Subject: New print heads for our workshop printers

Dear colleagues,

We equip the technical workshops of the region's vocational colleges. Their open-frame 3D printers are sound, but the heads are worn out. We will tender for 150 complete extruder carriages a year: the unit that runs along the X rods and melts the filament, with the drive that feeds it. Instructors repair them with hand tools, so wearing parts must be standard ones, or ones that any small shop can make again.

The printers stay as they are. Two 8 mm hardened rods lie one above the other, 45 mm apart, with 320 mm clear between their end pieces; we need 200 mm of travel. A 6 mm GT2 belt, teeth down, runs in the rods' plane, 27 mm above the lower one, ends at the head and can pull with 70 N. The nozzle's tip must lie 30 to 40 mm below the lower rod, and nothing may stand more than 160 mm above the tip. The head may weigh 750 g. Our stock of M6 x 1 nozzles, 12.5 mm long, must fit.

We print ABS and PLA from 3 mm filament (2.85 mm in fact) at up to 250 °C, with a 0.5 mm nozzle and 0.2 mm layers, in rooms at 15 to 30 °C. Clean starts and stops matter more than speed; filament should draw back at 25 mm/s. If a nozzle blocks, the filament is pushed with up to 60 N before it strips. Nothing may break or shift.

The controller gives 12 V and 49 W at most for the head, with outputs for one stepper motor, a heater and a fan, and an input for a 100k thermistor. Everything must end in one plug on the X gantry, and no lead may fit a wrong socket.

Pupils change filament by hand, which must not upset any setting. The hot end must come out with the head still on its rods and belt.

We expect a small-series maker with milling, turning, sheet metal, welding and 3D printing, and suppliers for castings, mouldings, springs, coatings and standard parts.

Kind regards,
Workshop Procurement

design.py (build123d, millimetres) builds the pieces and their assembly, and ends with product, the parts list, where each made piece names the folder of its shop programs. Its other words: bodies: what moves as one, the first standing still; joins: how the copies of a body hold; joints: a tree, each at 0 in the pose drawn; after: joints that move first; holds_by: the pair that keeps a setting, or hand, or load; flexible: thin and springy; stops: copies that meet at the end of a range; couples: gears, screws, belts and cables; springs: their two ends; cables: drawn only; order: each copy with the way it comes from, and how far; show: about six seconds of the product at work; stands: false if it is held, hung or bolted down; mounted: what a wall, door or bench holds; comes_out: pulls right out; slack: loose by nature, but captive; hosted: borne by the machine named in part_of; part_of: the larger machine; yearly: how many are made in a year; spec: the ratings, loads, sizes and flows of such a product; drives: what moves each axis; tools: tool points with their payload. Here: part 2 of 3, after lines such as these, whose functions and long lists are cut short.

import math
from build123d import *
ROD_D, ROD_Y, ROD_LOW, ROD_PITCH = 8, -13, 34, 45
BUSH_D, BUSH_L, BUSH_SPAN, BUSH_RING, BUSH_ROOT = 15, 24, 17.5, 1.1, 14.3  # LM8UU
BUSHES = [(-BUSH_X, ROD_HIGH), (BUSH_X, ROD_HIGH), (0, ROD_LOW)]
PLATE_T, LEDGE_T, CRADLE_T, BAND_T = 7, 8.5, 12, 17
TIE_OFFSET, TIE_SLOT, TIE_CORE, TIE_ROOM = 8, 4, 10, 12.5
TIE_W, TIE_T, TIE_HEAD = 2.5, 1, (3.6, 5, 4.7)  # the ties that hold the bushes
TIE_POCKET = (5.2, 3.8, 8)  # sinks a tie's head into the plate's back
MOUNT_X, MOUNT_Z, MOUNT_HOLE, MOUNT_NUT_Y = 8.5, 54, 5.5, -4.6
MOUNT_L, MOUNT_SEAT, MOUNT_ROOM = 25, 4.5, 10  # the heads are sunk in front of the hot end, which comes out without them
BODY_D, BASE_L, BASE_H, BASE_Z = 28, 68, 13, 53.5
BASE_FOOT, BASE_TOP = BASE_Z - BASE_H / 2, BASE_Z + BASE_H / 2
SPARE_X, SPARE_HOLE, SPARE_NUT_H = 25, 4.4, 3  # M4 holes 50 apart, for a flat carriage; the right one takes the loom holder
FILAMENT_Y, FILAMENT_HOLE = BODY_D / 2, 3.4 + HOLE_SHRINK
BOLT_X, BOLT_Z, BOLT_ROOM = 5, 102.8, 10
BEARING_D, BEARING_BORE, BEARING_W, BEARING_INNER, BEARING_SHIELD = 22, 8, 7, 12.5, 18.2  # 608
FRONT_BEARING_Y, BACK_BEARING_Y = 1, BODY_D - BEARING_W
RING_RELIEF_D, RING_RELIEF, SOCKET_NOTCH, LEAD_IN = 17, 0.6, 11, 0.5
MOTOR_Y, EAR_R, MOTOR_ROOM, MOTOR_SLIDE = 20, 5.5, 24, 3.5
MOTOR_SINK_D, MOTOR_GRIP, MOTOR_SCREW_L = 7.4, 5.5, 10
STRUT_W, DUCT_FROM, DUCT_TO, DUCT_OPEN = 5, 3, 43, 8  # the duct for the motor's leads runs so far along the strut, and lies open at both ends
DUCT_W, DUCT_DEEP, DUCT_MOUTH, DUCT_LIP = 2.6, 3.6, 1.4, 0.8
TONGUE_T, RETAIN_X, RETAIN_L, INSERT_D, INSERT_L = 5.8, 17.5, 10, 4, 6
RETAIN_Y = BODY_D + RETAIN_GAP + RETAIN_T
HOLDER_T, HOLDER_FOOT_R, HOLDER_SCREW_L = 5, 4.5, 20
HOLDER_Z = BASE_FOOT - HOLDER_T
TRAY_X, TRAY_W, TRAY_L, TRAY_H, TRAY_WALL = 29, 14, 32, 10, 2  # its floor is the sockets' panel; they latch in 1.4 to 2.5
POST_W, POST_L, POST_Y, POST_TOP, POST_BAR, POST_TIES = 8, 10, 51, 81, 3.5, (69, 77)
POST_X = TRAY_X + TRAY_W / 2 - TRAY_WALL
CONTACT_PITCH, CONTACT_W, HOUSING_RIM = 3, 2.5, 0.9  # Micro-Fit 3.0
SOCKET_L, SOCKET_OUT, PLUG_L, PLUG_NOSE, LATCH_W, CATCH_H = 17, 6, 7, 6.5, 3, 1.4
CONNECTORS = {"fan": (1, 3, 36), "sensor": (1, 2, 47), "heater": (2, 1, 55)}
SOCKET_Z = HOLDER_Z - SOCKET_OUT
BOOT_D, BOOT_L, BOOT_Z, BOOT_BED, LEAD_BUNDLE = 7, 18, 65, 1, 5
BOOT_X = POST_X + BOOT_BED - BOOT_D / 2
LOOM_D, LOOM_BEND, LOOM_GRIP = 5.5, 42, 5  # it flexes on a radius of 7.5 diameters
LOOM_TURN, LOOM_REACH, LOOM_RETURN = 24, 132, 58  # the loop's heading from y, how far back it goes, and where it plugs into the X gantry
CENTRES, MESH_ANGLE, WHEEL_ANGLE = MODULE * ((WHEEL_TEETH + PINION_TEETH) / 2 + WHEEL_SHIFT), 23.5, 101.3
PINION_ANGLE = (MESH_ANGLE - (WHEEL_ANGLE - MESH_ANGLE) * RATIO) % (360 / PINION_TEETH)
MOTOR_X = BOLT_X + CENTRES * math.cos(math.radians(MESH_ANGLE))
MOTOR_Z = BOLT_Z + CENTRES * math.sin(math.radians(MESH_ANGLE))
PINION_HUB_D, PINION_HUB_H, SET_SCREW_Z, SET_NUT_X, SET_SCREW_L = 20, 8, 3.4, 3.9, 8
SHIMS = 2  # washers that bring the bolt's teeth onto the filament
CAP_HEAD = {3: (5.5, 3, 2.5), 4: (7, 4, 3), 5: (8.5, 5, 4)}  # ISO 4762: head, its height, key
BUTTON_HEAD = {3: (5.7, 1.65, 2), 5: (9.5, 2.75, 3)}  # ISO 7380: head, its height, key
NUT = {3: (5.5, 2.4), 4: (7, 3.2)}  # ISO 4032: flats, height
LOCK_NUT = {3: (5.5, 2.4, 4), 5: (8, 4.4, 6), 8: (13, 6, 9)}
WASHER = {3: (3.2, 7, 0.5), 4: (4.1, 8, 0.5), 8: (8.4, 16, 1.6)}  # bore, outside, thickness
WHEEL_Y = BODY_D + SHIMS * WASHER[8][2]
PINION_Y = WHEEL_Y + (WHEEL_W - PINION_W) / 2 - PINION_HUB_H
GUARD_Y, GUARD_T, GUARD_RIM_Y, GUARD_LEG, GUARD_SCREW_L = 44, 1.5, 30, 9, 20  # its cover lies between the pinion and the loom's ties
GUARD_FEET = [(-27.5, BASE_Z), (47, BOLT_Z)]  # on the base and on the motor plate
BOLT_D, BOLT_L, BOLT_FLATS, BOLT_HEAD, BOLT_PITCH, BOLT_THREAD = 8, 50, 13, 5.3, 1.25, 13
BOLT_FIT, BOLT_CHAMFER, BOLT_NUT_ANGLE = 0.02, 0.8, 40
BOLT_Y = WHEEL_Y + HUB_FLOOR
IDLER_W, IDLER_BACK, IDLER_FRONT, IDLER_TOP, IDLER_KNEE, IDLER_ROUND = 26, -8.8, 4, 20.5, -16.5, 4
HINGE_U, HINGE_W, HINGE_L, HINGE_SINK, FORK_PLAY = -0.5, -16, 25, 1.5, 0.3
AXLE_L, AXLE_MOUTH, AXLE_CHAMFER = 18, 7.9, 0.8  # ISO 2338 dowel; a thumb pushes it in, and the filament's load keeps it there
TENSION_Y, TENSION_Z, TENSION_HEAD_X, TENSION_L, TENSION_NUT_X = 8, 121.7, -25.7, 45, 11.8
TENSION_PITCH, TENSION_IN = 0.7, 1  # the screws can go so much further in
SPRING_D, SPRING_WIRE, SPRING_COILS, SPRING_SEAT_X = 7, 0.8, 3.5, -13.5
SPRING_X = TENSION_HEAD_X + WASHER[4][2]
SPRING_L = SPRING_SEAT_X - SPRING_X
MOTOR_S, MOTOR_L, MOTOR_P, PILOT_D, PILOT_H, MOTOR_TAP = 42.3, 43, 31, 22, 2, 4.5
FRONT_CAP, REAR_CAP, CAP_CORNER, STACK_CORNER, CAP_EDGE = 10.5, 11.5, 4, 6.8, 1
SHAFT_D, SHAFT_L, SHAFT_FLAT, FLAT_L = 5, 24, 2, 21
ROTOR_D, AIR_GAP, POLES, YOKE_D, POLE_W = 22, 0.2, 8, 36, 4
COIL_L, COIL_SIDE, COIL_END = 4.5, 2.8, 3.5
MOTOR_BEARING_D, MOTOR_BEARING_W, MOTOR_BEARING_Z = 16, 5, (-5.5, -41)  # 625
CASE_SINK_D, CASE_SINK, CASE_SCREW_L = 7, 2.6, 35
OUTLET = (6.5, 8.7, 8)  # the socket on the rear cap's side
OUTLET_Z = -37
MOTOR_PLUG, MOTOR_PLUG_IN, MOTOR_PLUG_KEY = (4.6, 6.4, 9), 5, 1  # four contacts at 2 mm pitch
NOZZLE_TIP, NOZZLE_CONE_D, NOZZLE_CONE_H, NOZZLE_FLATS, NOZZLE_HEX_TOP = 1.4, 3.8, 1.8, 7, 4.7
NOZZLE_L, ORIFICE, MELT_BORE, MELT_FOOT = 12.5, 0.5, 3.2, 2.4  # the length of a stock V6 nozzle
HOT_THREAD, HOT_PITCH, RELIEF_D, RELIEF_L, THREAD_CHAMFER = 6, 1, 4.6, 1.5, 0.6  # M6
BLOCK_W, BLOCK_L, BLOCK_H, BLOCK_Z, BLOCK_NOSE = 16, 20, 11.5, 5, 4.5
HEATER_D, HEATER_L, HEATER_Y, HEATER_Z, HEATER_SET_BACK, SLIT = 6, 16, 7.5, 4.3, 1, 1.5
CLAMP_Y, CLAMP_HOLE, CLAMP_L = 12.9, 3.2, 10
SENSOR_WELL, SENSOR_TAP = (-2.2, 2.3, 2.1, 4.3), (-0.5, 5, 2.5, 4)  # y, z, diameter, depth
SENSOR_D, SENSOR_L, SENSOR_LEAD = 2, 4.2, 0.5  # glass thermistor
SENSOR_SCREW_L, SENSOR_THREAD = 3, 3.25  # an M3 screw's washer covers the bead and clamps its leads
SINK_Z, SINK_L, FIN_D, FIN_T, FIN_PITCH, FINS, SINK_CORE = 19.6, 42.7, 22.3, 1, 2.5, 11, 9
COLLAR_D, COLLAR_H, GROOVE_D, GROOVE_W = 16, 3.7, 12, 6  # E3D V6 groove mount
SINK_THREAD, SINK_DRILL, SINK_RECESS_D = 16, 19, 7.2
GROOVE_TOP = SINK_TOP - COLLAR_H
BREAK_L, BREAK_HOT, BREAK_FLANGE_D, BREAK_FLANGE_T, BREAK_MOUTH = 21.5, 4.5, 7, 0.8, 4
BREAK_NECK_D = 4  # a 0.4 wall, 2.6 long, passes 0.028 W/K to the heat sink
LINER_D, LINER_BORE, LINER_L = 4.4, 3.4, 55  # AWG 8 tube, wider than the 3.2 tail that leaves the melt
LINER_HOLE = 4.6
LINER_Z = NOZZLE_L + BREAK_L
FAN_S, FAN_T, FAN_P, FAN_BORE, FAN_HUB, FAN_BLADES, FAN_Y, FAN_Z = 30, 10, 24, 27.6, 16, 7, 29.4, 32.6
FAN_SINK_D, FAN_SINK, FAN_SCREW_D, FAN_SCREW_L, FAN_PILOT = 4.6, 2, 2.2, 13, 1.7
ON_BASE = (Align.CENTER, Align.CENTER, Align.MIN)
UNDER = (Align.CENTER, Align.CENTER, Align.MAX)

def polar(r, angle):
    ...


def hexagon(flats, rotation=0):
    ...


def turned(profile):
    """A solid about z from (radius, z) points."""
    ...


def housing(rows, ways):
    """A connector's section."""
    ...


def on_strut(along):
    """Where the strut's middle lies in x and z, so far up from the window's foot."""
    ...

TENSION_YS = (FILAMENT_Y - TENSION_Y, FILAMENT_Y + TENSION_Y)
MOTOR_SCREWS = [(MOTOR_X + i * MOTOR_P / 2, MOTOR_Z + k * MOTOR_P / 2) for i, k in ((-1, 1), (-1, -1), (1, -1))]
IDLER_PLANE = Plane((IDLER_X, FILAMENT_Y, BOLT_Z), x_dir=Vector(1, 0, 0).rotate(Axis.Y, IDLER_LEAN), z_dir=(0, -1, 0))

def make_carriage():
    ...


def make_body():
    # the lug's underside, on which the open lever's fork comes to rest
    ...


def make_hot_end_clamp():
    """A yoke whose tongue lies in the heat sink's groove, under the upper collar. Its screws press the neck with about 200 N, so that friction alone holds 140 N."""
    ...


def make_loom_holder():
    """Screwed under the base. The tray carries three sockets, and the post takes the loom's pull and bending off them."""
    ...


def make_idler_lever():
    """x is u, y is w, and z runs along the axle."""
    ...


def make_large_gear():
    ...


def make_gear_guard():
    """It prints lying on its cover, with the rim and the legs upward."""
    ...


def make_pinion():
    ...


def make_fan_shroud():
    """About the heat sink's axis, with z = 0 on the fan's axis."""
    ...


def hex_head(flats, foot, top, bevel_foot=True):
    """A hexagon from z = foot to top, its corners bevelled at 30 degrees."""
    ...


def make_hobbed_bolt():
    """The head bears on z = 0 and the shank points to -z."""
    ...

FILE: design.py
def make_heat_sink():
    """The lowest fin lies on z = 0."""
    groove, collar_foot = GROOVE_TOP - GROOVE_W / 2 - SINK_Z, FINS * FIN_PITCH
    with BuildPart() as sink:
        Cylinder(SINK_CORE / 2, SINK_L, align=ON_BASE)
        with Locations(*[(0, 0, k * FIN_PITCH) for k in range(FINS)]):
            Cylinder(FIN_D / 2, FIN_T, align=ON_BASE)
        # groove mount
        add(turned([(0, collar_foot), (COLLAR_D / 2, collar_foot), (COLLAR_D / 2, groove - GROOVE_W / 2), (GROOVE_D / 2, groove - GROOVE_W / 2), (GROOVE_D / 2, groove + GROOVE_W / 2),
                    (COLLAR_D / 2, groove + GROOVE_W / 2), (COLLAR_D / 2, SINK_L - LEAD_IN), (COLLAR_D / 2 - LEAD_IN, SINK_L), (0, SINK_L)]))
        # recess for the heat break's flange, its M6, and the liner's bore
        core, recess = (HOT_THREAD - HOT_PITCH) / 2, SINK_RECESS_D / 2
        add(turned([(0, 0), (recess, 0), (recess, BREAK_FLANGE_T), (HOT_THREAD / 2, BREAK_FLANGE_T), (HOT_THREAD / 2, SINK_THREAD), (core, SINK_THREAD), (core, SINK_DRILL),
                    (LINER_HOLE / 2, SINK_DRILL + (core - LINER_HOLE / 2) * math.tan(math.radians(31))), (LINER_HOLE / 2, SINK_L), (0, SINK_L)]), mode=Mode.SUBTRACT)
    return sink.part


BREAK_SEAT = SINK_Z + BREAK_FLANGE_T - NOZZLE_L  # the flange's face, which bears in the heat sink's recess


def make_heat_break():
    """The face that seals on the nozzle lies on z = 0. The bore is reamed, so that soft filament doesn't key into it, and countersunk toward the liner."""
    r, c, neck, flange, relief = HOT_THREAD / 2, THREAD_CHAMFER, BREAK_NECK_D / 2, BREAK_FLANGE_D / 2, RELIEF_D / 2
    with BuildPart() as tube:
        add(turned([(MELT_BORE / 2, 0), (r - c, 0), (r, c), (r, BREAK_HOT), (neck, BREAK_HOT), (neck, BREAK_SEAT - BREAK_FLANGE_T), (flange, BREAK_SEAT - BREAK_FLANGE_T),
                    (flange, BREAK_SEAT), (relief, BREAK_SEAT), (relief, BREAK_SEAT + RELIEF_L), (r, BREAK_SEAT + RELIEF_L), (r, BREAK_L - c), (r - c, BREAK_L),
                    (BREAK_MOUTH / 2, BREAK_L), (MELT_BORE / 2, BREAK_L - (BREAK_MOUTH - MELT_BORE) / 2)]))
    return tube.part


def make_nozzle():
    """The tip lies on z = 0."""
    r, c, relief = HOT_THREAD / 2, THREAD_CHAMFER, RELIEF_D / 2
    with BuildPart() as nozzle:
        Cone(NOZZLE_TIP / 2, NOZZLE_CONE_D / 2, NOZZLE_CONE_H, align=ON_BASE)
        add(Plane.XY.offset(NOZZLE_HEX_TOP).rotated((180, 0, 0)) * hex_head(NOZZLE_FLATS, 0, NOZZLE_HEX_TOP - NOZZLE_CONE_H, bevel_foot=False))
        add(turned([(0, NOZZLE_HEX_TOP), (relief, NOZZLE_HEX_TOP), (relief, NOZZLE_HEX_TOP + RELIEF_L), (r, NOZZLE_HEX_TOP + RELIEF_L), (r, NOZZLE_L - c), (r - c, NOZZLE_L), (0, NOZZLE_L)]))
        # melt chamber and orifice
        add(turned([(0, 0), (ORIFICE / 2, 0), (ORIFICE / 2, MELT_FOOT - (MELT_BORE - ORIFICE) / 2 * math.tan(math.radians(31))), (MELT_BORE / 2, MELT_FOOT),
                    (MELT_BORE / 2, NOZZLE_L), (0, NOZZLE_L)]), mode=Mode.SUBTRACT)
    return nozzle.part


def make_heater_block():
    """The nozzle's axis is z, and the underside lies on z = 0."""
    with BuildPart() as block:
        with Locations((0, BLOCK_L / 2 - BLOCK_NOSE, 0)):
            Box(BLOCK_W, BLOCK_L, BLOCK_H, align=ON_BASE)
        Cylinder(HOT_THREAD / 2, BLOCK_H, align=ON_BASE, mode=Mode.SUBTRACT)
        # reamed bore for the 6 mm cartridge, slit to clamp it
        with BuildSketch(Plane.YZ):
            with Locations((HEATER_Y, HEATER_Z)):
                Circle(HEATER_D / 2)
                Rectangle(BLOCK_L, SLIT, align=(Align.MIN, Align.CENTER))
        extrude(amount=BLOCK_W / 2, both=True, mode=Mode.SUBTRACT)
        # M3 clamp screw
        with Locations((0, CLAMP_Y, 0)):
            Cylinder(3 / 2, BLOCK_H, align=ON_BASE, mode=Mode.SUBTRACT)
            Cylinder(CLAMP_HOLE / 2, HEATER_Z, align=ON_BASE, mode=Mode.SUBTRACT)
        # the thermistor's well, and the flat-bottomed M3 for its screw
        y, z, d, deep = SENSOR_WELL
        add(Plane((-BLOCK_W / 2, y, z), z_dir=(1, 0, 0)) * turned([(0, 0), (d / 2, 0), (d / 2, deep), (0, deep + 0.3 * d)]), mode=Mode.SUBTRACT)
        y, z, d, deep = SENSOR_TAP
        add(Plane((-BLOCK_W / 2, y, z), z_dir=(1, 0, 0)) * turned([(0, 0), (3 / 2, 0), (3 / 2, SENSOR_THREAD), (d / 2, SENSOR_THREAD), (d / 2, deep), (0, deep)]), mode=Mode.SUBTRACT)
    return block.part


def make_spring():
    with BuildPart() as spring:
        Cylinder(SPRING_D / 2, SPRING_L, align=ON_BASE)
        Cylinder(SPRING_D / 2 - SPRING_WIRE, SPRING_L, align=ON_BASE, mode=Mode.SUBTRACT)
    return spring.part


# ---------------------------------------------------------------- bought units
def motor_section(top, length, corner):
    with BuildPart(mode=Mode.PRIVATE) as section:
        with Locations((0, 0, top)):
            Box(MOTOR_S, MOTOR_S, length, align=UNDER)
        chamfer(section.edges().filter_by(Axis.Z), corner)
        with Locations((0, 0, top)):
            with GridLocations(MOTOR_P, MOTOR_P, 2, 2):
                Cylinder(3 / 2, length, align=UNDER, mode=Mode.SUBTRACT)
    return section.part


STACK_TOP, STACK_L = -FRONT_CAP, MOTOR_L - FRONT_CAP - REAR_CAP
MOTOR_PLUG_PLACE = Location((MOTOR_S / 2 + OUTLET[0] / 2, 0, OUTLET_Z + OUTLET[2] / 2 - MOTOR_PLUG_IN))


def make_motor_plug(grip=0.02):
    """A friction-lock plug, keyed by one corner. Its contacts lie on z = 0."""
    wide, high, long = MOTOR_PLUG
    with BuildPart(mode=Mode.PRIVATE) as plug:
        Box(wide + grip, high + grip, long, align=ON_BASE)
        chamfer(plug.edges().filter_by(Axis.Z).group_by(Axis.X)[-1].sort_by(Axis.Y)[-1], MOTOR_PLUG_KEY)
    return plug.part


def make_motor_front_cap():
    """The flange lies on z = 0 and the shaft points to +z, in all of the motor's parts."""
    seat = MOTOR_BEARING_Z[0] + MOTOR_BEARING_W
    with BuildPart() as cap:
        add(motor_section(0, FRONT_CAP, CAP_CORNER))
        Cylinder(PILOT_D / 2, PILOT_H, align=ON_BASE)
        add(turned([(0, PILOT_H), (4.5, PILOT_H), (4.5, seat), (MOTOR_BEARING_D / 2, seat), (MOTOR_BEARING_D / 2, STACK_TOP + COIL_END + 0.5), (YOKE_D / 2, STACK_TOP + COIL_END + 0.5),
                    (YOKE_D / 2, STACK_TOP), (0, STACK_TOP)]), mode=Mode.SUBTRACT)
    return cap.part


def make_motor_rear_cap():
    top, seat = REAR_CAP - MOTOR_L, MOTOR_BEARING_Z[1]
    with BuildPart() as cap:
        add(motor_section(top, REAR_CAP, CAP_CORNER))
        chamfer(cap.faces().sort_by(Axis.Z)[0].outer_wire().edges(), CAP_EDGE)
        add(turned([(0, top), (YOKE_D / 2, top), (YOKE_D / 2, top - COIL_END - 0.5), (MOTOR_BEARING_D / 2, top - COIL_END - 0.5), (MOTOR_BEARING_D / 2, seat), (5.5, seat),
                    (5.5, CAP_EDGE - MOTOR_L), (6.5, -MOTOR_L), (0, -MOTOR_L)]), mode=Mode.SUBTRACT)
        with Locations((0, 0, -MOTOR_L)):
            with GridLocations(MOTOR_P, MOTOR_P, 2, 2):
                Cylinder(CASE_SINK_D / 2, CASE_SINK, align=ON_BASE, mode=Mode.SUBTRACT)
        with Locations((MOTOR_S / 2 + OUTLET[0] / 2, 0, OUTLET_Z)):
            Box(*OUTLET)
        fillet(cap.edges().filter_by(Axis.Z).group_by(Axis.X)[-1], 0.8)
        chamfer([edge for edge in cap.faces().sort_by(Axis.Z)[0].edges().filter_by(GeomType.CIRCLE) if edge.radius < CASE_SINK_D / 2 + 0.1], 0.3)
        add(MOTOR_PLUG_PLACE * make_motor_plug(0), mode=Mode.SUBTRACT)
    return cap.part


def make_motor_stator():
    with BuildPart() as stator:
        add(motor_section(STACK_TOP, STACK_L, STACK_CORNER))
        with BuildSketch(Plane.XY.offset(STACK_TOP)):  # eight poles
            Circle(YOKE_D / 2)
            Circle(ROTOR_D / 2 + AIR_GAP + 1.2, mode=Mode.SUBTRACT)
            with PolarLocations(YOKE_D / 2, POLES):
                Rectangle(YOKE_D / 2, POLE_W, mode=Mode.SUBTRACT)
            with PolarLocations(ROTOR_D / 2 + 1, POLES, 180 / POLES):
                Rectangle(3, 2)
            Circle(ROTOR_D / 2 + AIR_GAP)
        extrude(amount=-STACK_L, mode=Mode.SUBTRACT)
    return stator.part


def make_motor_winding():
    foot = ROTOR_D / 2 + 1.6
    with BuildPart(mode=Mode.PRIVATE) as coil:
        with BuildSketch(Plane.YZ.offset(foot)):
            with Locations((0, STACK_TOP - STACK_L / 2)):
                RectangleRounded(POLE_W + 2 * COIL_SIDE, STACK_L + 2 * COIL_END, 3)
                Rectangle(POLE_W, STACK_L, mode=Mode.SUBTRACT)
        extrude(amount=COIL_L)
    with BuildPart() as winding:
        with PolarLocations(0, POLES):
            add(coil.part)
        with Locations((0, 0, STACK_TOP - STACK_L - COIL_END / 2)):
            Torus(foot + COIL_L / 2, 0.8)  # the wires from coil to coil
    return winding.part


def make_motor_bearing():
    with BuildPart() as bearing:
        Cylinder(MOTOR_BEARING_D / 2, MOTOR_BEARING_W, align=ON_BASE)
        Cylinder(SHAFT_D / 2 + 0.02, MOTOR_BEARING_W, align=ON_BASE, mode=Mode.SUBTRACT)
        add(turned([(3.4, 0), (6.5, 0), (6.5, 0.3), (4.3, 0.3), (4.3, 0.8), (3.4, 0.8)]), mode=Mode.SUBTRACT)  # shield, and the gap round the inner ring
    return bearing.part


def make_motor_rotor():
    r, end = SHAFT_D / 2, 1 - MOTOR_L
    rear, front = MOTOR_BEARING_Z[1] + MOTOR_BEARING_W, MOTOR_BEARING_Z[0]
    with BuildPart() as rotor:
        add(turned([(0, end), (r - 0.3, end), (r, end + 0.3), (r, rear), (r + 1, rear), (r + 1, STACK_TOP - STACK_L), (ROTOR_D / 2, STACK_TOP - STACK_L), (ROTOR_D / 2, STACK_TOP),
                    (r + 1, STACK_TOP), (r + 1, front), (r, front), (r, SHAFT_L - 0.3), (r - 0.3, SHAFT_L), (0, SHAFT_L)]))
        with Locations((SHAFT_FLAT, 0, SHAFT_L)):
            Box(SHAFT_D, SHAFT_D, FLAT_L + 0.8, align=(Align.MIN, Align.CENTER, Align.MAX), mode=Mode.SUBTRACT)
    return rotor.part


def make_cross_screw(d, length, head, high, point=0.0):
    with BuildPart() as screw:
        Cylinder(head / 2, high, align=ON_BASE)
        fillet(screw.edges().sort_by(Axis.Z)[-1], high / 2)
        add(turned([(0, 0), (d / 2, 0), (d / 2, max(point, 0.12 * d) - length), (0.1 * d if point else 0.38 * d, -length), (0, -length)]))
        with Locations((0, 0, high)):
            for turn in (0, 90):
                Box(0.55 * head, 0.13 * head, high / 2, rotation=(0, 0, turn), align=UNDER, mode=Mode.SUBTRACT)
    return screw.part


def make_ball_bush():
    r, bore, half = BUSH_D / 2, ROD_D / 2 + 0.02, BUSH_L / 2
    end = [(r, BUSH_SPAN / 2 - BUSH_RING), (BUSH_ROOT / 2, BUSH_SPAN / 2 - BUSH_RING), (BUSH_ROOT / 2, BUSH_SPAN / 2), (r, BUSH_SPAN / 2), (r, half - 0.3), (r - 0.3, half),
           (6.3, half), (6.3, half - 0.7), (4.7, half - 0.7), (4.7, half - 0.3), (bore, half - 0.3)]  # ring groove and end seal
    with BuildPart() as bush:
        add(turned(end + [(x, -z) for x, z in reversed(end)]))
    return bush.part


def make_cable_tie(upper_edge, lower_edge):
    """Drawn tight round a bush on z; the channel's mouths lie so far in front of the carriage's back, and +x points to the head."""
    r, floor = BUSH_D / 2, -ROD_Y - TIE_POCKET[1]
    up, down, flat = (math.degrees(math.acos(x / TIE_CORE)) for x in (-ROD_Y - upper_edge, -ROD_Y - lower_edge, floor))
    reach = math.degrees(math.acos(r / TIE_CORE))
    with BuildPart() as tie:
        with BuildSketch():
            with BuildLine():
                Line(polar(TIE_CORE, -flat), polar(TIE_CORE, flat))
                CenterArc((0, 0), TIE_CORE, flat, up - flat)
                Line(polar(TIE_CORE, up), polar(r, up + reach))
                CenterArc((0, 0), r, up + reach, 360 - up - down - 2 * reach)
                Line(polar(r, -down - reach), polar(TIE_CORE, -down))
                CenterArc((0, 0), TIE_CORE, -down, down - flat)
            bundle = make_face()
            offset(amount=TIE_T)
            add(bundle, mode=Mode.SUBTRACT)
        extrude(amount=TIE_W / 2, both=True)
        with Locations((floor + TIE_HEAD[0] / 2, 0, 0)):
            Box(*TIE_HEAD)
    return tie.part


def make_lead_tie():
    """Drawn tight round the heater's and the thermistor's leads."""
    with BuildPart() as tie:
        Cylinder(LEAD_BUNDLE / 2 + TIE_T, TIE_W)
        with Locations((LEAD_BUNDLE / 2 + TIE_HEAD[0] / 2, 0, 0)):
            Box(*TIE_HEAD)
        Cylinder(LEAD_BUNDLE / 2, TIE_W, mode=Mode.SUBTRACT)
    return tie.part


def make_loom_tie():
    """Drawn tight round the loom's boot, on z, and through a slot of the post, toward +x."""
    near, r = POST_X - BOOT_X, BOOT_D / 2
    corner = Vector(near, POST_L / 2)
    leave = math.degrees(math.atan2(corner.Y, corner.X) + math.acos(r / corner.length))
    with BuildPart() as tie:
        with BuildSketch():
            with BuildLine():
                Polyline(polar(r, -leave), (near, -POST_L / 2), (near + POST_BAR, -POST_L / 2), (near + POST_BAR, POST_L / 2), corner, polar(r, leave))
                CenterArc((0, 0), r, leave, 360 - 2 * leave)
            bundle = make_face()
            offset(amount=TIE_T)
            add(bundle, mode=Mode.SUBTRACT)
        extrude(amount=TIE_W / 2, both=True)
        with Locations((-r - TIE_HEAD[0] / 2, 0, 0)):
            Box(*TIE_HEAD)
    return tie.part


def make_idler_axle():
    """On z = 0."""
    with BuildPart() as axle:
        Cylinder(BEARING_BORE / 2, AXLE_L, align=ON_BASE)
        chamfer(axle.edges().filter_by(GeomType.CIRCLE), AXLE_CHAMFER)
    return axle.part


def make_outer_ring():
    """With its two shields."""
    r, inner, shield, w = BEARING_D / 2, BEARING_INNER / 2 + 0.03, BEARING_SHIELD / 2, BEARING_W
    side = [(inner, 0.3), (shield, 0.3), (shield, 0), (r - 0.3, 0), (r, 0.3)]
    with BuildPart() as ring:
        add(turned(side + [(x, w - z) for x, z in reversed(side)]))
    return ring.part


def make_ring(bore, outside, thick):
    """A washer, the loom's boot or a bearing's inner ring."""
    with BuildPart() as ring:
        Cylinder(outside / 2, thick, align=ON_BASE)
        Cylinder(bore / 2, thick, align=ON_BASE, mode=Mode.SUBTRACT)
    return ring.part


def make_insert():
    with BuildPart() as insert:
        Cylinder(INSERT_D / 2, INSERT_L, align=UNDER)
        Cylinder(3 / 2, INSERT_L, align=UNDER, mode=Mode.SUBTRACT)
    return insert.part


def make_liner():
    """Both ends are countersunk, so that the filament meets no ledge on its way in or out."""
    with BuildPart() as liner:
        Cylinder(LINER_D / 2, LINER_L, align=ON_BASE)
        Cylinder(LINER_BORE / 2, LINER_L, align=ON_BASE, mode=Mode.SUBTRACT)
        chamfer(liner.edges().filter_by(GeomType.CIRCLE).sort_by(SortBy.RADIUS)[:2], (BREAK_MOUTH - LINER_BORE) / 2)
    return liner.part


def make_cap_screw(d, length):
    head, high, key = CAP_HEAD[d]
    with BuildPart() as screw:
        add(turned([(0, -length), (0.38 * d, -length), (d / 2, 0.12 * d - length), (d / 2, 0), (head / 2, 0), (head / 2, 0.9 * high), (head / 2 - 0.1 * high, high), (0, high)]))
        with BuildSketch(Plane.XY.offset(high)):
            add(hexagon(key))
        extrude(amount=-0.55 * high, mode=Mode.SUBTRACT)
        add(turned([(0, high), (0.62 * key, high), (0, high - 0.4 * key)]), mode=Mode.SUBTRACT)
    return screw.part


def make_button_screw(d, length):
    head, high, key = BUTTON_HEAD[d]
    with BuildPart() as screw:
        with BuildSketch(Plane.XZ):
            with BuildLine():
                Polyline((0.2 * head, high), (0, high), (0, -length), (0.38 * d, -length), (d / 2, 0.12 * d - length), (d / 2, 0), (head / 2, 0), (head / 2, 0.15 * high))
                RadiusArc((head / 2, 0.15 * high), (0.2 * head, high), -2 * high)
            make_face()
        revolve(axis=Axis.Z)
        with BuildSketch(Plane.XY.offset(high)):
            add(hexagon(key))
        extrude(amount=-0.6 * high, mode=Mode.SUBTRACT)
    return screw.part


def make_set_screw():  # ISO 4026 M3
    with BuildPart() as screw:
        add(turned([(0, 0), (1.5, 0), (1.5, 0.35 - SET_SCREW_L), (1.15, -SET_SCREW_L), (0, -SET_SCREW_L)]))
        with BuildSketch():
            add(hexagon(1.5))
        extrude(amount=-2, mode=Mode.SUBTRACT)
    return screw.part


def make_nut(d):
    flats, high = NUT[d]
    with BuildPart() as nut:
        add(hex_head(flats, 0, high))
        Cylinder(d / 2, high, align=ON_BASE, mode=Mode.SUBTRACT)
    return nut.part


def make_lock_nut(d):
    flats, hex_high, high = LOCK_NUT[d]
    with BuildPart() as nut:
        add(hex_head(flats, 0, hex_high))
        with Locations((0, 0, hex_high)):
            Cylinder(flats / 2 - 0.15, high - hex_high, align=ON_BASE)
        fillet(nut.edges().group_by(Axis.Z)[-1], d / 8)
        with Locations((0, 0, high)):
            Cylinder(0.62 * d, d / 16, align=UNDER, mode=Mode.SUBTRACT)  # the nylon ring lies inside the rolled rim
        Cylinder(d / 2, high, align=ON_BASE, mode=Mode.SUBTRACT)
    return nut.part


def make_fan_frame():
    """The outlet lies on z = 0 and the air flows toward -z."""
    with BuildPart() as frame:
        with BuildSketch():
            RectangleRounded(FAN_S, FAN_S, 1)
            Circle(FAN_BORE / 2, mode=Mode.SUBTRACT)
        extrude(amount=FAN_T)
        with BuildSketch():
            Circle(FAN_HUB / 2)
            with PolarLocations(FAN_BORE / 2 - 3, 3):
                Rectangle(7, 2.5)
        extrude(amount=1.8)
        Cylinder(1.5, 6, align=ON_BASE)  # spindle
        with Locations((0, 0, FAN_T)):
            with GridLocations(FAN_P, FAN_P, 2, 2):
                CounterBoreHole(FAN_SCREW_D / 2 + 0.2, FAN_SINK_D / 2, FAN_SINK)
    return frame.part


def make_fan_rotor():
    low, high = 2.2, FAN_T - 0.5
    with BuildPart() as rotor:
        with PolarLocations(0, FAN_BLADES):
            with Locations(Location((FAN_BORE / 2 - 3.5, 0, (low + high) / 2), (50, 0, 0))):
                Box(7, 7.6, 0.7)
        with Locations((0, 0, low)):
            Cylinder(FAN_HUB / 2, high - low, align=ON_BASE)
            Cylinder(FAN_BORE / 2 - 0.4, high - low, align=ON_BASE, mode=Mode.INTERSECT)
        Cylinder(1.53, 6, align=ON_BASE, mode=Mode.SUBTRACT)
    return rotor.part


def make_heater():
    with BuildPart() as heater:
        Cylinder((HEATER_D - BOLT_FIT) / 2, HEATER_L, align=ON_BASE)
        chamfer(heater.edges().sort_by(Axis.Z)[0], 0.3)
    return heater.part


def make_thermistor():
    with BuildPart() as bead:
        Cylinder(SENSOR_D / 2, SENSOR_L, align=ON_BASE)
        fillet(bead.edges().filter_by(GeomType.CIRCLE), 0.6)
    return bead.part


def contacts(rows, ways):
    """A connector's wells; the first is rounded, as a key."""
    first, *others = GridLocations(CONTACT_PITCH, CONTACT_PITCH, rows, ways).local_locations
    with BuildSketch(mode=Mode.PRIVATE) as wells:
        with Locations(*others):
            Rectangle(CONTACT_W, CONTACT_W)
        with Locations(first):
            RectangleRounded(CONTACT_W, CONTACT_W, 0.8)
    return wells.sketch


def make_socket(rows, ways):
    """Its mouth lies on z = 0, and the loom's cores enter at the top. It is wired first, and then latched in the panel from above."""
    wide, long = housing(rows, ways)
    with BuildPart() as socket:
        Box(wide, long, SOCKET_L, align=ON_BASE)
        with Locations((0, 0, SOCKET_OUT + TRAY_WALL)):
            Box(wide + 2, long + 1.6, 1, align=ON_BASE)  # flange
        with BuildSketch(Plane.YZ):  # two latches under the panel
            for side in (-1, 1):
                Polygon((side * long / 2, SOCKET_OUT - 3), (side * (long / 2 + 0.5), SOCKET_OUT), (side * long / 2, SOCKET_OUT), align=None)
        extrude(amount=LATCH_W / 2, both=True)
        with BuildSketch():
            add(contacts(rows, ways))
        extrude(amount=PLUG_NOSE + 0.5, mode=Mode.SUBTRACT)
        with Locations((wide / 2, 0, 1.5)):
            Box(CATCH_H, LATCH_W, 1.5, align=(Align.MIN, Align.CENTER, Align.CENTER))  # catch for the plug's latch
    return socket.part


def make_plug(rows, ways):
    """The contacts stand on z = 0, and the leads leave toward -z."""
    wide, long = housing(rows, ways)
    with BuildPart(mode=Mode.PRIVATE) as plug:
        Box(wide, long, PLUG_L, align=UNDER)
        with BuildSketch():
            add(contacts(rows, ways))
        extrude(amount=PLUG_NOSE)
        with BuildSketch(Plane.XZ):  # latch
            with Locations((wide / 2, 0)):
                Polygon((0, -4.5), (1.6, -4.5), (1.6, -PLUG_L), (2.6, -PLUG_L), (2.4, 4.5), (0.9, 2.8), (0.9, 2.25), (1.6, 2.25), (1.6, -3), (0, -3), align=None)
        extrude(amount=LATCH_W / 2, both=True)
    return plug.part


def make_loom_plug():
    with BuildPart() as plug:
        add(make_plug(2, 5))
        with Locations((0, 0, -PLUG_L)):
            Cylinder(LOOM_D / 2, LOOM_GRIP, align=ON_BASE, mode=Mode.SUBTRACT)
    return plug.part


# ---------------------------------------------------------------- places
def along(way, at, x_dir):
    return Plane(at, x_dir=x_dir, z_dir=way).location


def to_back(x, y, z, angle=0):
    """z points to the gear's side; x is turned up by angle."""
    return along((0, 1, 0), (x, y, z), Vector(1, 0, 0).rotate(Axis.Y, -angle))


def to_front(x, y, z, angle=0):
    return along((0, -1, 0), (x, y, z), Vector(1, 0, 0).rotate(Axis.Y, -angle))


def to_right(x, y, z):
    return along((1, 0, 0), (x, y, z), (0, 0, 1))


def to_left(x, y, z):
    return along((-1, 0, 0), (x, y, z), (0, 0, 1))


MOTOR_AT = to_back(MOTOR_X, MOTOR_Y, MOTOR_Z)
PINION_AT = to_back(MOTOR_X, PINION_Y, MOTOR_Z, PINION_ANGLE)
IDLER_AT = IDLER_PLANE.location
BLOCK_AT = Location((0, FILAMENT_Y, BLOCK_Z))
SENSOR_SCREW_AT = BLOCK_AT * to_left(-BLOCK_W / 2 - SENSOR_LEAD, *SENSOR_TAP[:2])
SOCKET_AT = {name: Location((TRAY_X, y, SOCKET_Z)) for name, (_, _, y) in CONNECTORS.items()}
LOOM_WAY = Vector(0, 1, 0).rotate(Axis.Z, -LOOM_TURN)
LOOM_TOP = Vector(BOOT_X, POST_Y, BOOT_Z + BOOT_L + LOOM_BEND)
LOOM_END = LOOM_TOP + LOOM_WAY * LOOM_RETURN - Vector(0, 0, 2 * LOOM_BEND)
HEATER_BEND = Vector(HEATER_SET_BACK + HEATER_L - BLOCK_W / 2 + 5.5, FILAMENT_Y + HEATER_Y, BLOCK_Z + HEATER_Z)
HEATER_RUN = Vector(TRAY_X, CONNECTORS["heater"][2], SOCKET_Z - PLUG_L - 6) - HEATER_BEND  # its leads run straight to a point under their plug
LEAD_TIE_AT = Plane(HEATER_BEND + HEATER_RUN * 0.58 + Vector(0, 0, 0.4), z_dir=HEATER_RUN, x_dir=HEATER_RUN.cross(Vector(0, 0, 1))).location
FAN_AT = to_back(0, FAN_Y, FAN_Z)
BEARINGS_AT = [to_back(BOLT_X, FRONT_BEARING_Y, BOLT_Z), to_back(BOLT_X, BACK_BEARING_Y, BOLT_Z), IDLER_AT * Location((0, 0, -BEARING_W / 2))]

if __name__ == "__main__":
    bush, spring, loom_tie, insert = make_ball_bush(), make_spring(), make_loom_tie(), make_insert()
    upper_tie, lower_tie = make_cable_tie(CRADLE_T, BAND_T), make_cable_tie(PLATE_T, CRADLE_T)
    outer_ring, inner_ring = make_outer_ring(), make_ring(BEARING_BORE, BEARING_INNER, BEARING_W)
    washer_3, washer_4, washer_8 = (make_ring(*WASHER[d]) for d in (3, 4, 8))
    nut_4, nut_5, motor_bearing = make_nut(4), make_lock_nut(5), make_motor_bearing()
    mount_screw, tension_screw = make_button_screw(5, MOUNT_L), make_cap_screw(4, TENSION_L)
    motor_screw, retaining_screw = make_cap_screw(3, MOTOR_SCREW_L), make_cap_screw(3, RETAIN_L)
    case_screw, fan_screw = make_cross_screw(3, CASE_SCREW_L, 5.5, 2.2), make_cross_screw(FAN_SCREW_D, FAN_SCREW_L, 4.2, 1.8, point=1.8)
    guard_insert, guard_screw = make_insert(), make_cap_screw(3, GUARD_SCREW_L)
    assembly = Compound(children=[
        Location() * make_carriage(),  # Carriage-1
        *[to_right(x, ROD_Y, z) * bush for x, z in BUSHES],  # Ball bush
        *[Plane.YZ.location * Location((ROD_Y, z, x + side * TIE_OFFSET)) * upper_tie for x, z in BUSHES[:2] for side in (-1, 1)],  # Upper tie
        *[Plane.YZ.location * Location((ROD_Y, ROD_LOW, side * TIE_OFFSET)) * lower_tie for side in (-1, 1)],  # Lower tie
        *[to_back(x, MOUNT_SEAT, MOUNT_Z) * mount_screw for x in (-MOUNT_X, MOUNT_X)],  # Carriage screw
        *[to_front(x, MOUNT_NUT_Y, MOUNT_Z) * nut_5 for x in (-MOUNT_X, MOUNT_X)],  # Carriage nut
        Location() * make_body(),  # Body-1
        *[place * outer_ring for place in BEARINGS_AT],  # Outer ring
        *[place * inner_ring for place in BEARINGS_AT],  # Inner ring
        to_back(BOLT_X, BOLT_Y, BOLT_Z, WHEEL_ANGLE) * make_hobbed_bolt(),  # Hobbed bolt-1
        to_back(BOLT_X, WHEEL_Y, BOLT_Z, WHEEL_ANGLE) * make_large_gear(),  # Large gear-1
        *[to_back(BOLT_X, y, BOLT_Z) * washer_8 for y in [BODY_D + k * WASHER[8][2] for k in range(SHIMS)] + [FRONT_BEARING_Y - WASHER[8][2]]],  # Bolt washer
        to_front(BOLT_X, FRONT_BEARING_Y - WASHER[8][2], BOLT_Z, BOLT_NUT_ANGLE) * make_lock_nut(8),  # Bolt nut-1
        MOTOR_AT * make_motor_front_cap(),  # Motor front cap-1
        MOTOR_AT * make_motor_stator(),  # Motor stator-1
        MOTOR_AT * make_motor_rear_cap(),  # Motor rear cap-1
        MOTOR_AT * make_motor_winding(),  # Motor winding-1
        *[MOTOR_AT * Location((0, 0, z)) * motor_bearing for z in MOTOR_BEARING_Z],  # Motor bearing
        *[MOTOR_AT * place * Location((0, 0, CASE_SINK - MOTOR_L), (180, 0, 25 * k)) * case_screw for k, place in enumerate(GridLocations(MOTOR_P, MOTOR_P, 2, 2).local_locations)],  # Motor case screw
        to_back(MOTOR_X, MOTOR_Y, MOTOR_Z, PINION_ANGLE) * make_motor_rotor(),  # Motor rotor-1
        *[to_back(x, MOTOR_Y + MOTOR_GRIP, z) * washer_3 for x, z in MOTOR_SCREWS],  # Motor washer
        *[to_back(x, MOTOR_Y + MOTOR_GRIP + WASHER[3][2], z) * motor_screw for x, z in MOTOR_SCREWS],  # Motor screw
        PINION_AT * make_pinion(),  # Pinion-1
        PINION_AT * to_right(SET_NUT_X, 0, SET_SCREW_Z) * make_nut(3),  # Pinion nut-1
        PINION_AT * to_right(SHAFT_FLAT + SET_SCREW_L, 0, SET_SCREW_Z) * make_set_screw(),  # Set screw-1
        Location() * make_gear_guard(),  # Gear guard-1
        *[to_back(x, BODY_D, z) * guard_insert for x, z in GUARD_FEET],  # Guard insert
        *[to_back(x, GUARD_Y, z) * guard_screw for x, z in GUARD_FEET],  # Guard screw
        IDLER_AT * make_idler_lever(),  # Idler lever-1
        IDLER_AT * Location((0, 0, -AXLE_L / 2)) * make_idler_axle(),  # Idler axle-1
        IDLER_AT * Location((HINGE_U, HINGE_W, HINGE_SINK - IDLER_W / 2), (180, 0, 0)) * make_cap_screw(3, HINGE_L),  # Hinge screw-1
        IDLER_AT * Location((HINGE_U, HINGE_W, IDLER_W / 2 - LOCK_NUT[3][2]), (0, 0, 30)) * make_lock_nut(3),  # Hinge nut-1
        *[to_left(TENSION_HEAD_X, y, TENSION_Z) * tension_screw for y in TENSION_YS],  # Spring screw
        *[to_right(TENSION_HEAD_X, y, TENSION_Z) * washer_4 for y in TENSION_YS],  # Spring washer
        *[to_right(SPRING_X, y, TENSION_Z) * spring for y in TENSION_YS],  # Spring
        *[to_right(TENSION_NUT_X, y, TENSION_Z) * nut_4 for y in TENSION_YS],  # Tension nut
        Location((0, FILAMENT_Y, SINK_Z)) * make_heat_sink(),  # Heat sink-1
        Location() * make_hot_end_clamp(),  # Hot end clamp-1
        *[to_back(x, BODY_D, MOUNT_Z) * insert for x in (-RETAIN_X, RETAIN_X)],  # Retaining insert
        *[to_back(x, RETAIN_Y, MOUNT_Z) * retaining_screw for x in (-RETAIN_X, RETAIN_X)],  # Retaining screw
        Location((0, FILAMENT_Y, LINER_Z)) * make_liner(),  # Liner-1
        Location((0, FILAMENT_Y, NOZZLE_L)) * make_heat_break(),  # Heat break-1
        BLOCK_AT * make_heater_block(),  # Heater block-1
        Location((0, FILAMENT_Y, 0)) * make_nozzle(),  # Nozzle-1
        BLOCK_AT * to_right(HEATER_SET_BACK - BLOCK_W / 2, HEATER_Y, HEATER_Z) * make_heater(),  # Heater cartridge-1
        BLOCK_AT * Location((0, CLAMP_Y, 0), (180, 0, 0)) * make_button_screw(3, CLAMP_L),  # Clamp screw-1
        BLOCK_AT * to_right(SENSOR_WELL[3] - SENSOR_L - BLOCK_W / 2, *SENSOR_WELL[:2]) * make_thermistor(),  # Thermistor-1
        SENSOR_SCREW_AT * make_ring(*WASHER[3]),  # Sensor washer-1
        SENSOR_SCREW_AT * Location((0, 0, WASHER[3][2])) * make_button_screw(3, SENSOR_SCREW_L),  # Sensor screw-1
        Location((0, FILAMENT_Y, FAN_Z)) * make_fan_shroud(),  # Fan shroud-1
        FAN_AT * make_fan_frame(),  # Fan frame-1
        FAN_AT * make_fan_rotor(),  # Fan rotor-1
        *[FAN_AT * place * Location((0, 0, FAN_T - FAN_SINK)) * fan_screw for place in GridLocations(FAN_P, FAN_P, 2, 2).local_locations],  # Fan screw
        Location() * make_loom_holder(),  # Loom holder-1
        Location((SPARE_X, FILAMENT_Y, HOLDER_Z), (180, 0, 0)) * make_cap_screw(4, HOLDER_SCREW_L),  # Holder screw-1

        Location((SPARE_X, FILAMENT_Y, BASE_TOP - SPARE_NUT_H)) * make_nut(4),  # Holder nut-1
        SOCKET_AT["fan"] * make_socket(*CONNECTORS["fan"][:2]),  # Fan socket-1
        SOCKET_AT["sensor"] * make_socket(*CONNECTORS["sensor"][:2]),  # Sensor socket-1
        SOCKET_AT["heater"] * make_socket(*CONNECTORS["heater"][:2]),  # Heater socket-1
        SOCKET_AT["fan"] * make_plug(*CONNECTORS["fan"][:2]),  # Fan plug-1
        SOCKET_AT["sensor"] * make_plug(*CONNECTORS["sensor"][:2]),  # Sensor plug-1
        SOCKET_AT["heater"] * make_plug(*CONNECTORS["heater"][:2]),  # Heater plug-1
        MOTOR_AT * MOTOR_PLUG_PLACE * make_motor_plug(),  # Motor plug-1
        LEAD_TIE_AT * make_lead_tie(),  # Lead tie-1
        Location((BOOT_X, POST_Y, BOOT_Z)) * make_ring(LOOM_D, BOOT_D, BOOT_L),  # Loom boot-1
        *[Location((BOOT_X, POST_Y, z)) * loom_tie for z in POST_TIES],  # Loom tie
        along(-LOOM_WAY, LOOM_END, (0, 0, 1)) * make_loom_plug(),  # Loom plug-1
    ])


def copies(name, count):
    return [f"{name}-{k + 1}" for k in range(count)]


def thread(male, d, pitch, start, end):
    return {"male": male, "d": d, "pitch": pitch, "from": list(start), "to": list(end)}


def printed(folder, colour, material="ABS"):
    return {"folder": folder, "material": material, "finish": f"{colour} plastic"}


MOTOR = "NEMA stepper motor 17, 42 x 43, D shaft 5, 1.7 A, 0.42 N m"
FAN = "3010 fan with brushless motor, 30 x 30 x 10, 12 V 0.84 W, 7 m3/h"
TIE = {"bought": "cable tie 2.5 x 100, nylon, 80 N", "material": "pa66", "finish": "clear", "grams": 0.2, "flexible": True}
MOTOR_PARTS = ["Motor front cap-1", "Motor stator-1", "Motor rear cap-1", "Motor winding-1", *copies("Motor bearing", 2), *copies("Motor case screw", 4)]
MOTOR_FIXINGS = [*copies("Motor washer", 3), *copies("Motor screw", 3)]
ROTOR = ["Motor rotor-1", "Pinion-1", "Pinion nut-1", "Set screw-1"]
TIES = [*copies("Upper tie", 4), *copies("Lower tie", 2)]
SOCKETS, PLUGS = ([f"{name.title()} {half}-1" for name in CONNECTORS] for half in ("socket", "plug"))
TENSION_OUT = -round(360 * (TENSION_L + 25) / TENSION_PITCH)  # off their nuts, and drawn clear of the lever
MESH_WAY = Vector(1, 0, 0).rotate(Axis.Y, -MESH_ANGLE)
LEVER_FRONT = list(IDLER_PLANE.x_dir)
SET_WAY = list(Vector(1, 0, 0).rotate(Axis.Y, -PINION_ANGLE))
FRONT, BACK, LEFT, RIGHT, UP, DOWN = [0, -1, 0], [0, 1, 0], [-1, 0, 0], [1, 0, 0], [0, 0, 1], [0, 0, -1]


def put(names, way=None, travel=None, **more):
    return {"put": [names] if isinstance(names, str) else names, **({"from": way, "travel": travel} if way else {}), **more}


def rounded(corners, radius):
    """Points and headings along straight runs that are joined by arcs."""
    corners = [Vector(c) for c in corners]
    ways = [(b - a).normalized() for a, b in zip(corners, corners[1:])]
    points = [(corners[0], ways[0])]
    for corner, before, after in zip(corners[1:], ways, ways[1:]):
        reach = radius * math.tan(math.radians(before.get_angle(after)) / 2)
        points += [(corner - before * reach, before), (corner + after * reach, after)]
    points.append((corners[-1], ways[-1]))
    return [(list(at), list(way)) for k, (at, way) in enumerate(points) if k == 0 or (at - points[k - 1][0]).length > 0.3]


def abreast(corners, across):
    """The corners of a wire that runs beside the given ones."""
    corners, across = [Vector(c) for c in corners], Vector(across)
    ways = [(b - a).normalized() for a, b in zip(corners, corners[1:])]
    shifted = [corners[0] + across]
    for corner, before, after in zip(corners[1:], ways, ways[1:]):
        mitre = (before + after).normalized()
        shifted.append(corner + across - before * (across.dot(mitre) / before.dot(mitre)))
        across -= mitre * (2 * across.dot(mitre))
    return [*shifted, corners[-1] + across]


def lead(d, finish, corners):
    """A wire on the head."""
    return {"d": d, "finish": finish, "through": [["head", at, way] for at, way in rounded(corners, 3.1 * d)]}


def contact(name, number):
    """Where a contact of one of the holder's connectors lies in x and y."""
    rows, ways, y = CONNECTORS[name]
    at = GridLocations(CONTACT_PITCH, CONTACT_PITCH, rows, ways).local_locations[number].position
    return TRAY_X + at.X, y + at.Y


def into_plug(name, number, drop):
    """A lead's last corner, so far under its plug, and its end."""
    return [(*contact(name, number), SOCKET_Z - PLUG_L - z) for z in (drop, 0)]


def motor_lead(finish, across):
    """From the motor's plug along its side, through the duct in the strut, and up into the loom's boot."""
    plug = (MOTOR_AT * MOTOR_PLUG_PLACE * Location((0, 0, MOTOR_PLUG[2]))).position
    behind, sunk, low = BODY_D + 2, BODY_D - (DUCT_DEEP + DUCT_LIP) / 2, BOOT_Z - 5
    duct = [(x, y, z) for (x, z), y in ((on_strut(DUCT_TO - 1), behind), (on_strut(DUCT_TO - DUCT_OPEN + 2), sunk), (on_strut(DUCT_FROM + DUCT_OPEN - 2), sunk), (on_strut(DUCT_FROM + 1), behind + 1))]
    boot = [(BOOT_X + 1, POST_Y - 0.9, z) for z in (low, BOOT_Z + LOOM_GRIP)]
    return lead(1, finish, abreast([plug, (plug.X, behind, plug.Z), (plug.X, behind, MOTOR_Z - MOTOR_P / 2), *duct, *boot], across))


def heater_lead(number):
    apart = Vector(0, 0, 1 - 2 * number)
    return lead(1.6, "red fibre sleeve", [HEATER_BEND + apart - Vector(5.5, 0, 0), HEATER_BEND + apart, *into_plug("heater", number, 6)])


def sensor_lead(number):
    """From the bead under the washer, past the screw, up behind the block, and along the heater's leads."""
    side, face = 2 * number - 1, -BLOCK_W / 2 - SENSOR_LEAD / 2
    bead, screw = (Vector(face, FILAMENT_Y + y, BLOCK_Z + z) for y, z, _, _ in (SENSOR_WELL, SENSOR_TAP))
    way = (screw - bead).normalized()
    apart, under_fan = Vector(1, 0, 0).cross(way) * side, Vector(0, FAN_Y + FAN_T / 2, FAN_Z - FAN_S / 2 - 1 + 0.3 * side)
    tied = [HEATER_BEND + HEATER_RUN * t + Vector(0, 0, 1.9 + 0.27 * side) for t in (0.48, 0.67)]
    return lead(SENSOR_LEAD, "white fibre sleeve", [bead + apart * 0.3 + Vector(0.1, 0, 0), screw + apart * 2 - way, screw + apart * 2 + way * 3.6,
                                                    screw + way * 8 + Vector(-2, 4, 0.3 * side), under_fan + Vector(-10.5, 0, 0), under_fan + Vector(16, 0, 0), *tied, *into_plug("sensor", number, 4)])


def fan_lead(finish, number):
    turn, end = into_plug("fan", number, 4.5)
    return lead(1, finish, [(FAN_S / 2, *turn[1:]), turn, end])


def core(name, number, d, finish, in_boot):
    """One of the loom's cores, from its socket into the boot."""
    top, foot = SOCKET_Z + SOCKET_L, (BOOT_X + in_boot[0], POST_Y + in_boot[1])
    return lead(d, finish, [(*contact(name, number), top), (*contact(name, number), top + 3), (*foot, BOOT_Z - 2.5), (*foot, BOOT_Z + LOOM_GRIP)])


def loom():
    """Ten flexing cores in a braided sleeve: one loop from the head to the X gantry, which rises with the head. It is about 300 long, for the whole X travel."""
    start, far = Vector(BOOT_X, POST_Y, BOOT_Z + LOOM_GRIP), LOOM_TOP + LOOM_WAY * LOOM_REACH
    points = rounded([start, LOOM_TOP, far, far - Vector(0, 0, 2 * LOOM_BEND), LOOM_END + LOOM_WAY * (PLUG_L - LOOM_GRIP)], LOOM_BEND)
    return {"d": LOOM_D, "finish": "black fabric", "through": [["head" if k < 3 else "printer", *point] for k, point in enumerate(points)]}


def connector(kind, contacts, grams):
    return {"bought": f"Micro-Fit 3.0 {kind}, {contacts}, keyed, 5 A", "material": "pa66", "finish": "black plastic", "grams": grams}


product = {
    "name": "With geared extruder and hot end",
    "yearly": 150,
    "part_of": "3D printer",
    "stands": False,
    "mounted": ["Loom plug-1"],
    "pieces": {
        "Carriage": printed("carriage", "#c00808"),
        "Body": printed("body", "#b45a08"),
        "Idler lever": printed("idler_lever", "#c4c408"),
        "Large gear": printed("large_gear", "#08b808"),
        "Pinion": printed("pinion", "#08b808"),
        "Gear guard": printed("gear_guard", "#b45a08"),
        "Hot end clamp": printed("hot_end_clamp", "#b45a08"),
        "Loom holder": printed("loom_holder", "#b45a08"),
        "Fan shroud": {**printed("fan_shroud", "#6666cc", "PA12"), "flexible": True},  # its 1.2 jaws spring over the fins
        "Hobbed bolt": {"folder": "hobbed_bolt", "material": "stainless steel 303", "finish": "stainless steel",
                        "threads": [thread(True, BOLT_D, BOLT_PITCH, (0, 0, -BOLT_L), (0, 0, BOLT_THREAD - BOLT_L))]},
        "Spring": {"folder": "spring", "material": "spring steel", "finish": "steel"},
        "Heat sink": {"folder": "heat_sink", "material": "aluminium 6061-T6", "finish": "aluminium",
                      "threads": [thread(False, HOT_THREAD, HOT_PITCH, (0, 0, BREAK_FLANGE_T), (0, 0, SINK_THREAD))]},
        "Heat break": {"folder": "heat_break", "material": "stainless steel 303", "finish": "stainless steel",
                       "threads": [thread(True, HOT_THREAD, HOT_PITCH, (0, 0, 0), (0, 0, BREAK_HOT)), thread(True, HOT_THREAD, HOT_PITCH, (0, 0, BREAK_SEAT + RELIEF_L), (0, 0, BREAK_L))]},
        "Heater block": {"folder": "heater_block", "material": "aluminium 6061-T6", "finish": "#b0684c anodised aluminium",
                         "threads": [thread(False, HOT_THREAD, HOT_PITCH, (0, 0, 0), (0, 0, BLOCK_H)), thread(False, 3, 0.5, (0, CLAMP_Y, HEATER_Z + SLIT / 2), (0, CLAMP_Y, BLOCK_H)),
                                     thread(False, 3, 0.5, (-BLOCK_W / 2, *SENSOR_TAP[:2]), (SENSOR_THREAD - BLOCK_W / 2, *SENSOR_TAP[:2]))]},
        "Nozzle": {"folder": "nozzle", "material": "brass C360", "finish": "nickel",
                   "threads": [thread(True, HOT_THREAD, HOT_PITCH, (0, 0, NOZZLE_HEX_TOP + RELIEF_L), (0, 0, NOZZLE_L))]},
        "Ball bush": {"bought": "LM8UU sealed linear bearing, 8 x 15 x 24", "material": "bearing steel", "finish": "ground steel", "grams": 13},
        "Upper tie": TIE,
        "Lower tie": TIE,
        "Lead tie": TIE,
        "Loom tie": TIE,
        "Idler axle": {"bought": f"ISO2338 {BEARING_BORE}x{AXLE_L}"},  # h8, a slip fit in the 608
        "Outer ring": {"bought": "BEARING 608"},
        "Inner ring": {"bought": "BEARING 608"},
        "Motor front cap": {"bought": MOTOR, "material": "die-cast aluminium", "finish": "#2e2e2e paint", "grams": 32,
                            "threads": [thread(False, 3, 0.5, (x, y, 0), (x, y, -MOTOR_TAP)) for x in (-MOTOR_P / 2, MOTOR_P / 2) for y in (-MOTOR_P / 2, MOTOR_P / 2)]},
        "Motor stator": {"bought": MOTOR, "material": "laminated steel", "finish": "#2e2e2e paint", "grams": 110},
        "Motor rear cap": {"bought": MOTOR, "material": "die-cast aluminium", "finish": "#2e2e2e paint", "grams": 34},
        "Motor winding": {"bought": MOTOR, "material": "copper", "finish": "copper", "grams": 28},
        "Motor bearing": {"bought": MOTOR, "material": "bearing steel", "finish": "blackened steel", "grams": 4.5},
        "Motor case screw": {"bought": MOTOR, "material": "steel", "finish": "blackened steel", "grams": 2},
        "Motor rotor": {"bought": MOTOR, "material": "steel and magnet", "finish": "blackened steel", "grams": 59},
        "Fan frame": {"bought": FAN, "material": "pbt, glass-filled", "finish": "#6666cc plastic", "grams": 5.2},
        "Fan rotor": {"bought": FAN, "material": "pbt, glass-filled", "finish": "#6666cc plastic", "grams": 3.6},
        "Heater cartridge": {"bought": "cartridge heater 6 x 16, 12 V 40 W", "material": "stainless steel 304", "finish": "stainless steel", "grams": 2.2},
        "Thermistor": {"bought": "glass NTC thermistor 100k, 2 x 4.2, 300 C", "material": "glass", "finish": "#30241c glass", "grams": 0.1},
        "Liner": {"bought": "PTFE hot-end liner 4.4 x 3.4, 55 long, both ends countersunk", "material": "PTFE", "finish": "white plastic", "grams": 0.7},
        "Fan socket": connector("panel connector", "one row of 3", 1),
        "Fan plug": connector("cable plug", "one row of 3", 0.6),
        "Sensor socket": connector("panel connector", "one row of 2", 0.7),
        "Sensor plug": connector("cable plug", "one row of 2", 0.4),
        "Heater socket": connector("panel connector", "two rows of 1", 0.7),
        "Heater plug": connector("cable plug", "two rows of 1", 0.4),
        "Loom plug": connector("cable plug, overmoulded with a strain relief", "two rows of 5", 2),
        "Motor plug": {"bought": "friction-lock cable plug, 2 mm pitch, 4 contacts, keyed, 3 A", "material": "pa66", "finish": "black plastic", "grams": 0.3},
        "Loom boot": {"bought": "glue-lined heat-shrink cable boot 7 x 18", "material": "polyolefin plastic", "finish": "black plastic", "grams": 0.3},
        "Carriage screw": {"bought": f"ISO7380 M5x{MOUNT_L}", "finish": "zinc steel"},
        "Carriage nut": {"bought": "ISO7040 M5"},
        "Bolt washer": {"bought": "ISO7089 M8"},
        "Bolt nut": {"bought": "ISO7040 M8"},
        "Motor washer": {"bought": "ISO7089 M3"},
        "Motor screw": {"bought": f"ISO4762 M3x{MOTOR_SCREW_L}", "finish": "zinc steel"},
        "Pinion nut": {"bought": "ISO4032 M3"},
        "Set screw": {"bought": f"ISO4026 M3x{SET_SCREW_L}"},
        "Hinge screw": {"bought": f"ISO4762 M3x{HINGE_L}", "finish": "zinc steel"},
        "Hinge nut": {"bought": "ISO10511 M3"},
        "Spring screw": {"bought": f"ISO4762 M4x{TENSION_L}", "finish": "zinc steel"},
        "Spring washer": {"bought": "shim ring 4 x 8 x 0.5, steel, DIN 988", "material": "steel", "finish": "steel", "grams": 0.15},
        "Tension nut": {"bought": "ISO4032 M4"},
        "Clamp screw": {"bought": f"ISO7380 M3x{CLAMP_L}", "finish": "stainless steel"},
        "Sensor screw": {"bought": f"ISO7380 M3x{SENSOR_SCREW_L}", "finish": "stainless steel"},
        "Sensor washer": {"bought": "ISO7089 M3", "finish": "stainless steel"},
        "Retaining screw": {"bought": f"ISO4762 M3x{RETAIN_L}", "finish": "zinc steel"},
        "Retaining insert": {"bought": f"INSERT M3x{INSERT_L}"},
        "Guard screw": {"bought": f"ISO4762 M3x{GUARD_SCREW_L}", "finish": "zinc steel"},
        "Guard insert": {"bought": f"INSERT M3x{INSERT_L}"},
        "Holder screw": {"bought": f"ISO4762 M4x{HOLDER_SCREW_L}", "finish": "zinc steel"},
        "Holder nut": {"bought": "ISO4032 M4"},
        "Fan screw": {"bought": f"TAPPING {FAN_SCREW_D}x{FAN_SCREW_L}"},
    },
    "bodies": {
        "printer": ["Loom plug-1"],
        "head": ["Carriage-1", *copies("Ball bush", 3), *TIES, *copies("Carriage screw", 2), *copies("Carriage nut", 2), "Body-1", *copies("Outer ring", 2), *MOTOR_PARTS, *MOTOR_FIXINGS,
                 "Heat sink-1", "Hot end clamp-1", *copies("Retaining insert", 2), *copies("Retaining screw", 2), "Liner-1", "Heat break-1", "Heater block-1", "Nozzle-1",
                 "Heater cartridge-1", "Clamp screw-1", "Thermistor-1", "Sensor washer-1", "Sensor screw-1", "Fan shroud-1", "Fan frame-1", *copies("Fan screw", 4),
                 "Loom holder-1", "Holder screw-1", "Holder nut-1", "Gear guard-1", *copies("Guard insert", 2), *copies("Guard screw", 2), *SOCKETS, *PLUGS, "Motor plug-1", "Lead tie-1", "Loom boot-1", *copies("Loom tie", 2)],
        "drive bolt": ["Hobbed bolt-1", "Large gear-1", *copies("Inner ring", 2), *copies("Bolt washer", SHIMS + 1), "Bolt nut-1"],
        "motor shaft": ROTOR,
        "idler": ["Idler lever-1", "Idler axle-1", "Inner ring-3", "Hinge screw-1", "Hinge nut-1"],
        **{f"rocker {k}": [f"Tension nut-{k}"] for k in (1, 2)},
        **{f"tensioner {k}": [f"Spring screw-{k}", f"Spring washer-{k}", f"Spring-{k}"] for k in (1, 2)},
        "idler roller": ["Outer ring-3"],
        "fan rotor": ["Fan rotor-1"],
    },
    "joins": [
        *[[tie, other, "tie"] for k, tie in enumerate(TIES) for other in ("Carriage-1", f"Ball bush-{k // 2 + 1}")],
        *[[tie, other, "tie"] for tie in copies("Loom tie", 2) for other in ("Loom holder-1", "Loom boot-1")],
        # the bolt's nut keeps both bearings on their shoulders
        ["Outer ring-1", "Body-1", "press"], ["Outer ring-2", "Body-1", "press"],
        *[[insert, "Body-1", "press"] for insert in [*copies("Retaining insert", 2), *copies("Guard insert", 2)]],  # set hot
        ["Heater cartridge-1", "Heater block-1", "clamp"],
        ["Idler axle-1", "Idler lever-1", "snap"], ["Fan shroud-1", "Heat sink-1", "clamp"],
        *[[socket, other, "snap"] for socket, plug in zip(SOCKETS, PLUGS) for other in ("Loom holder-1", plug)], ["Motor plug-1", "Motor rear cap-1", "press"],
    ],
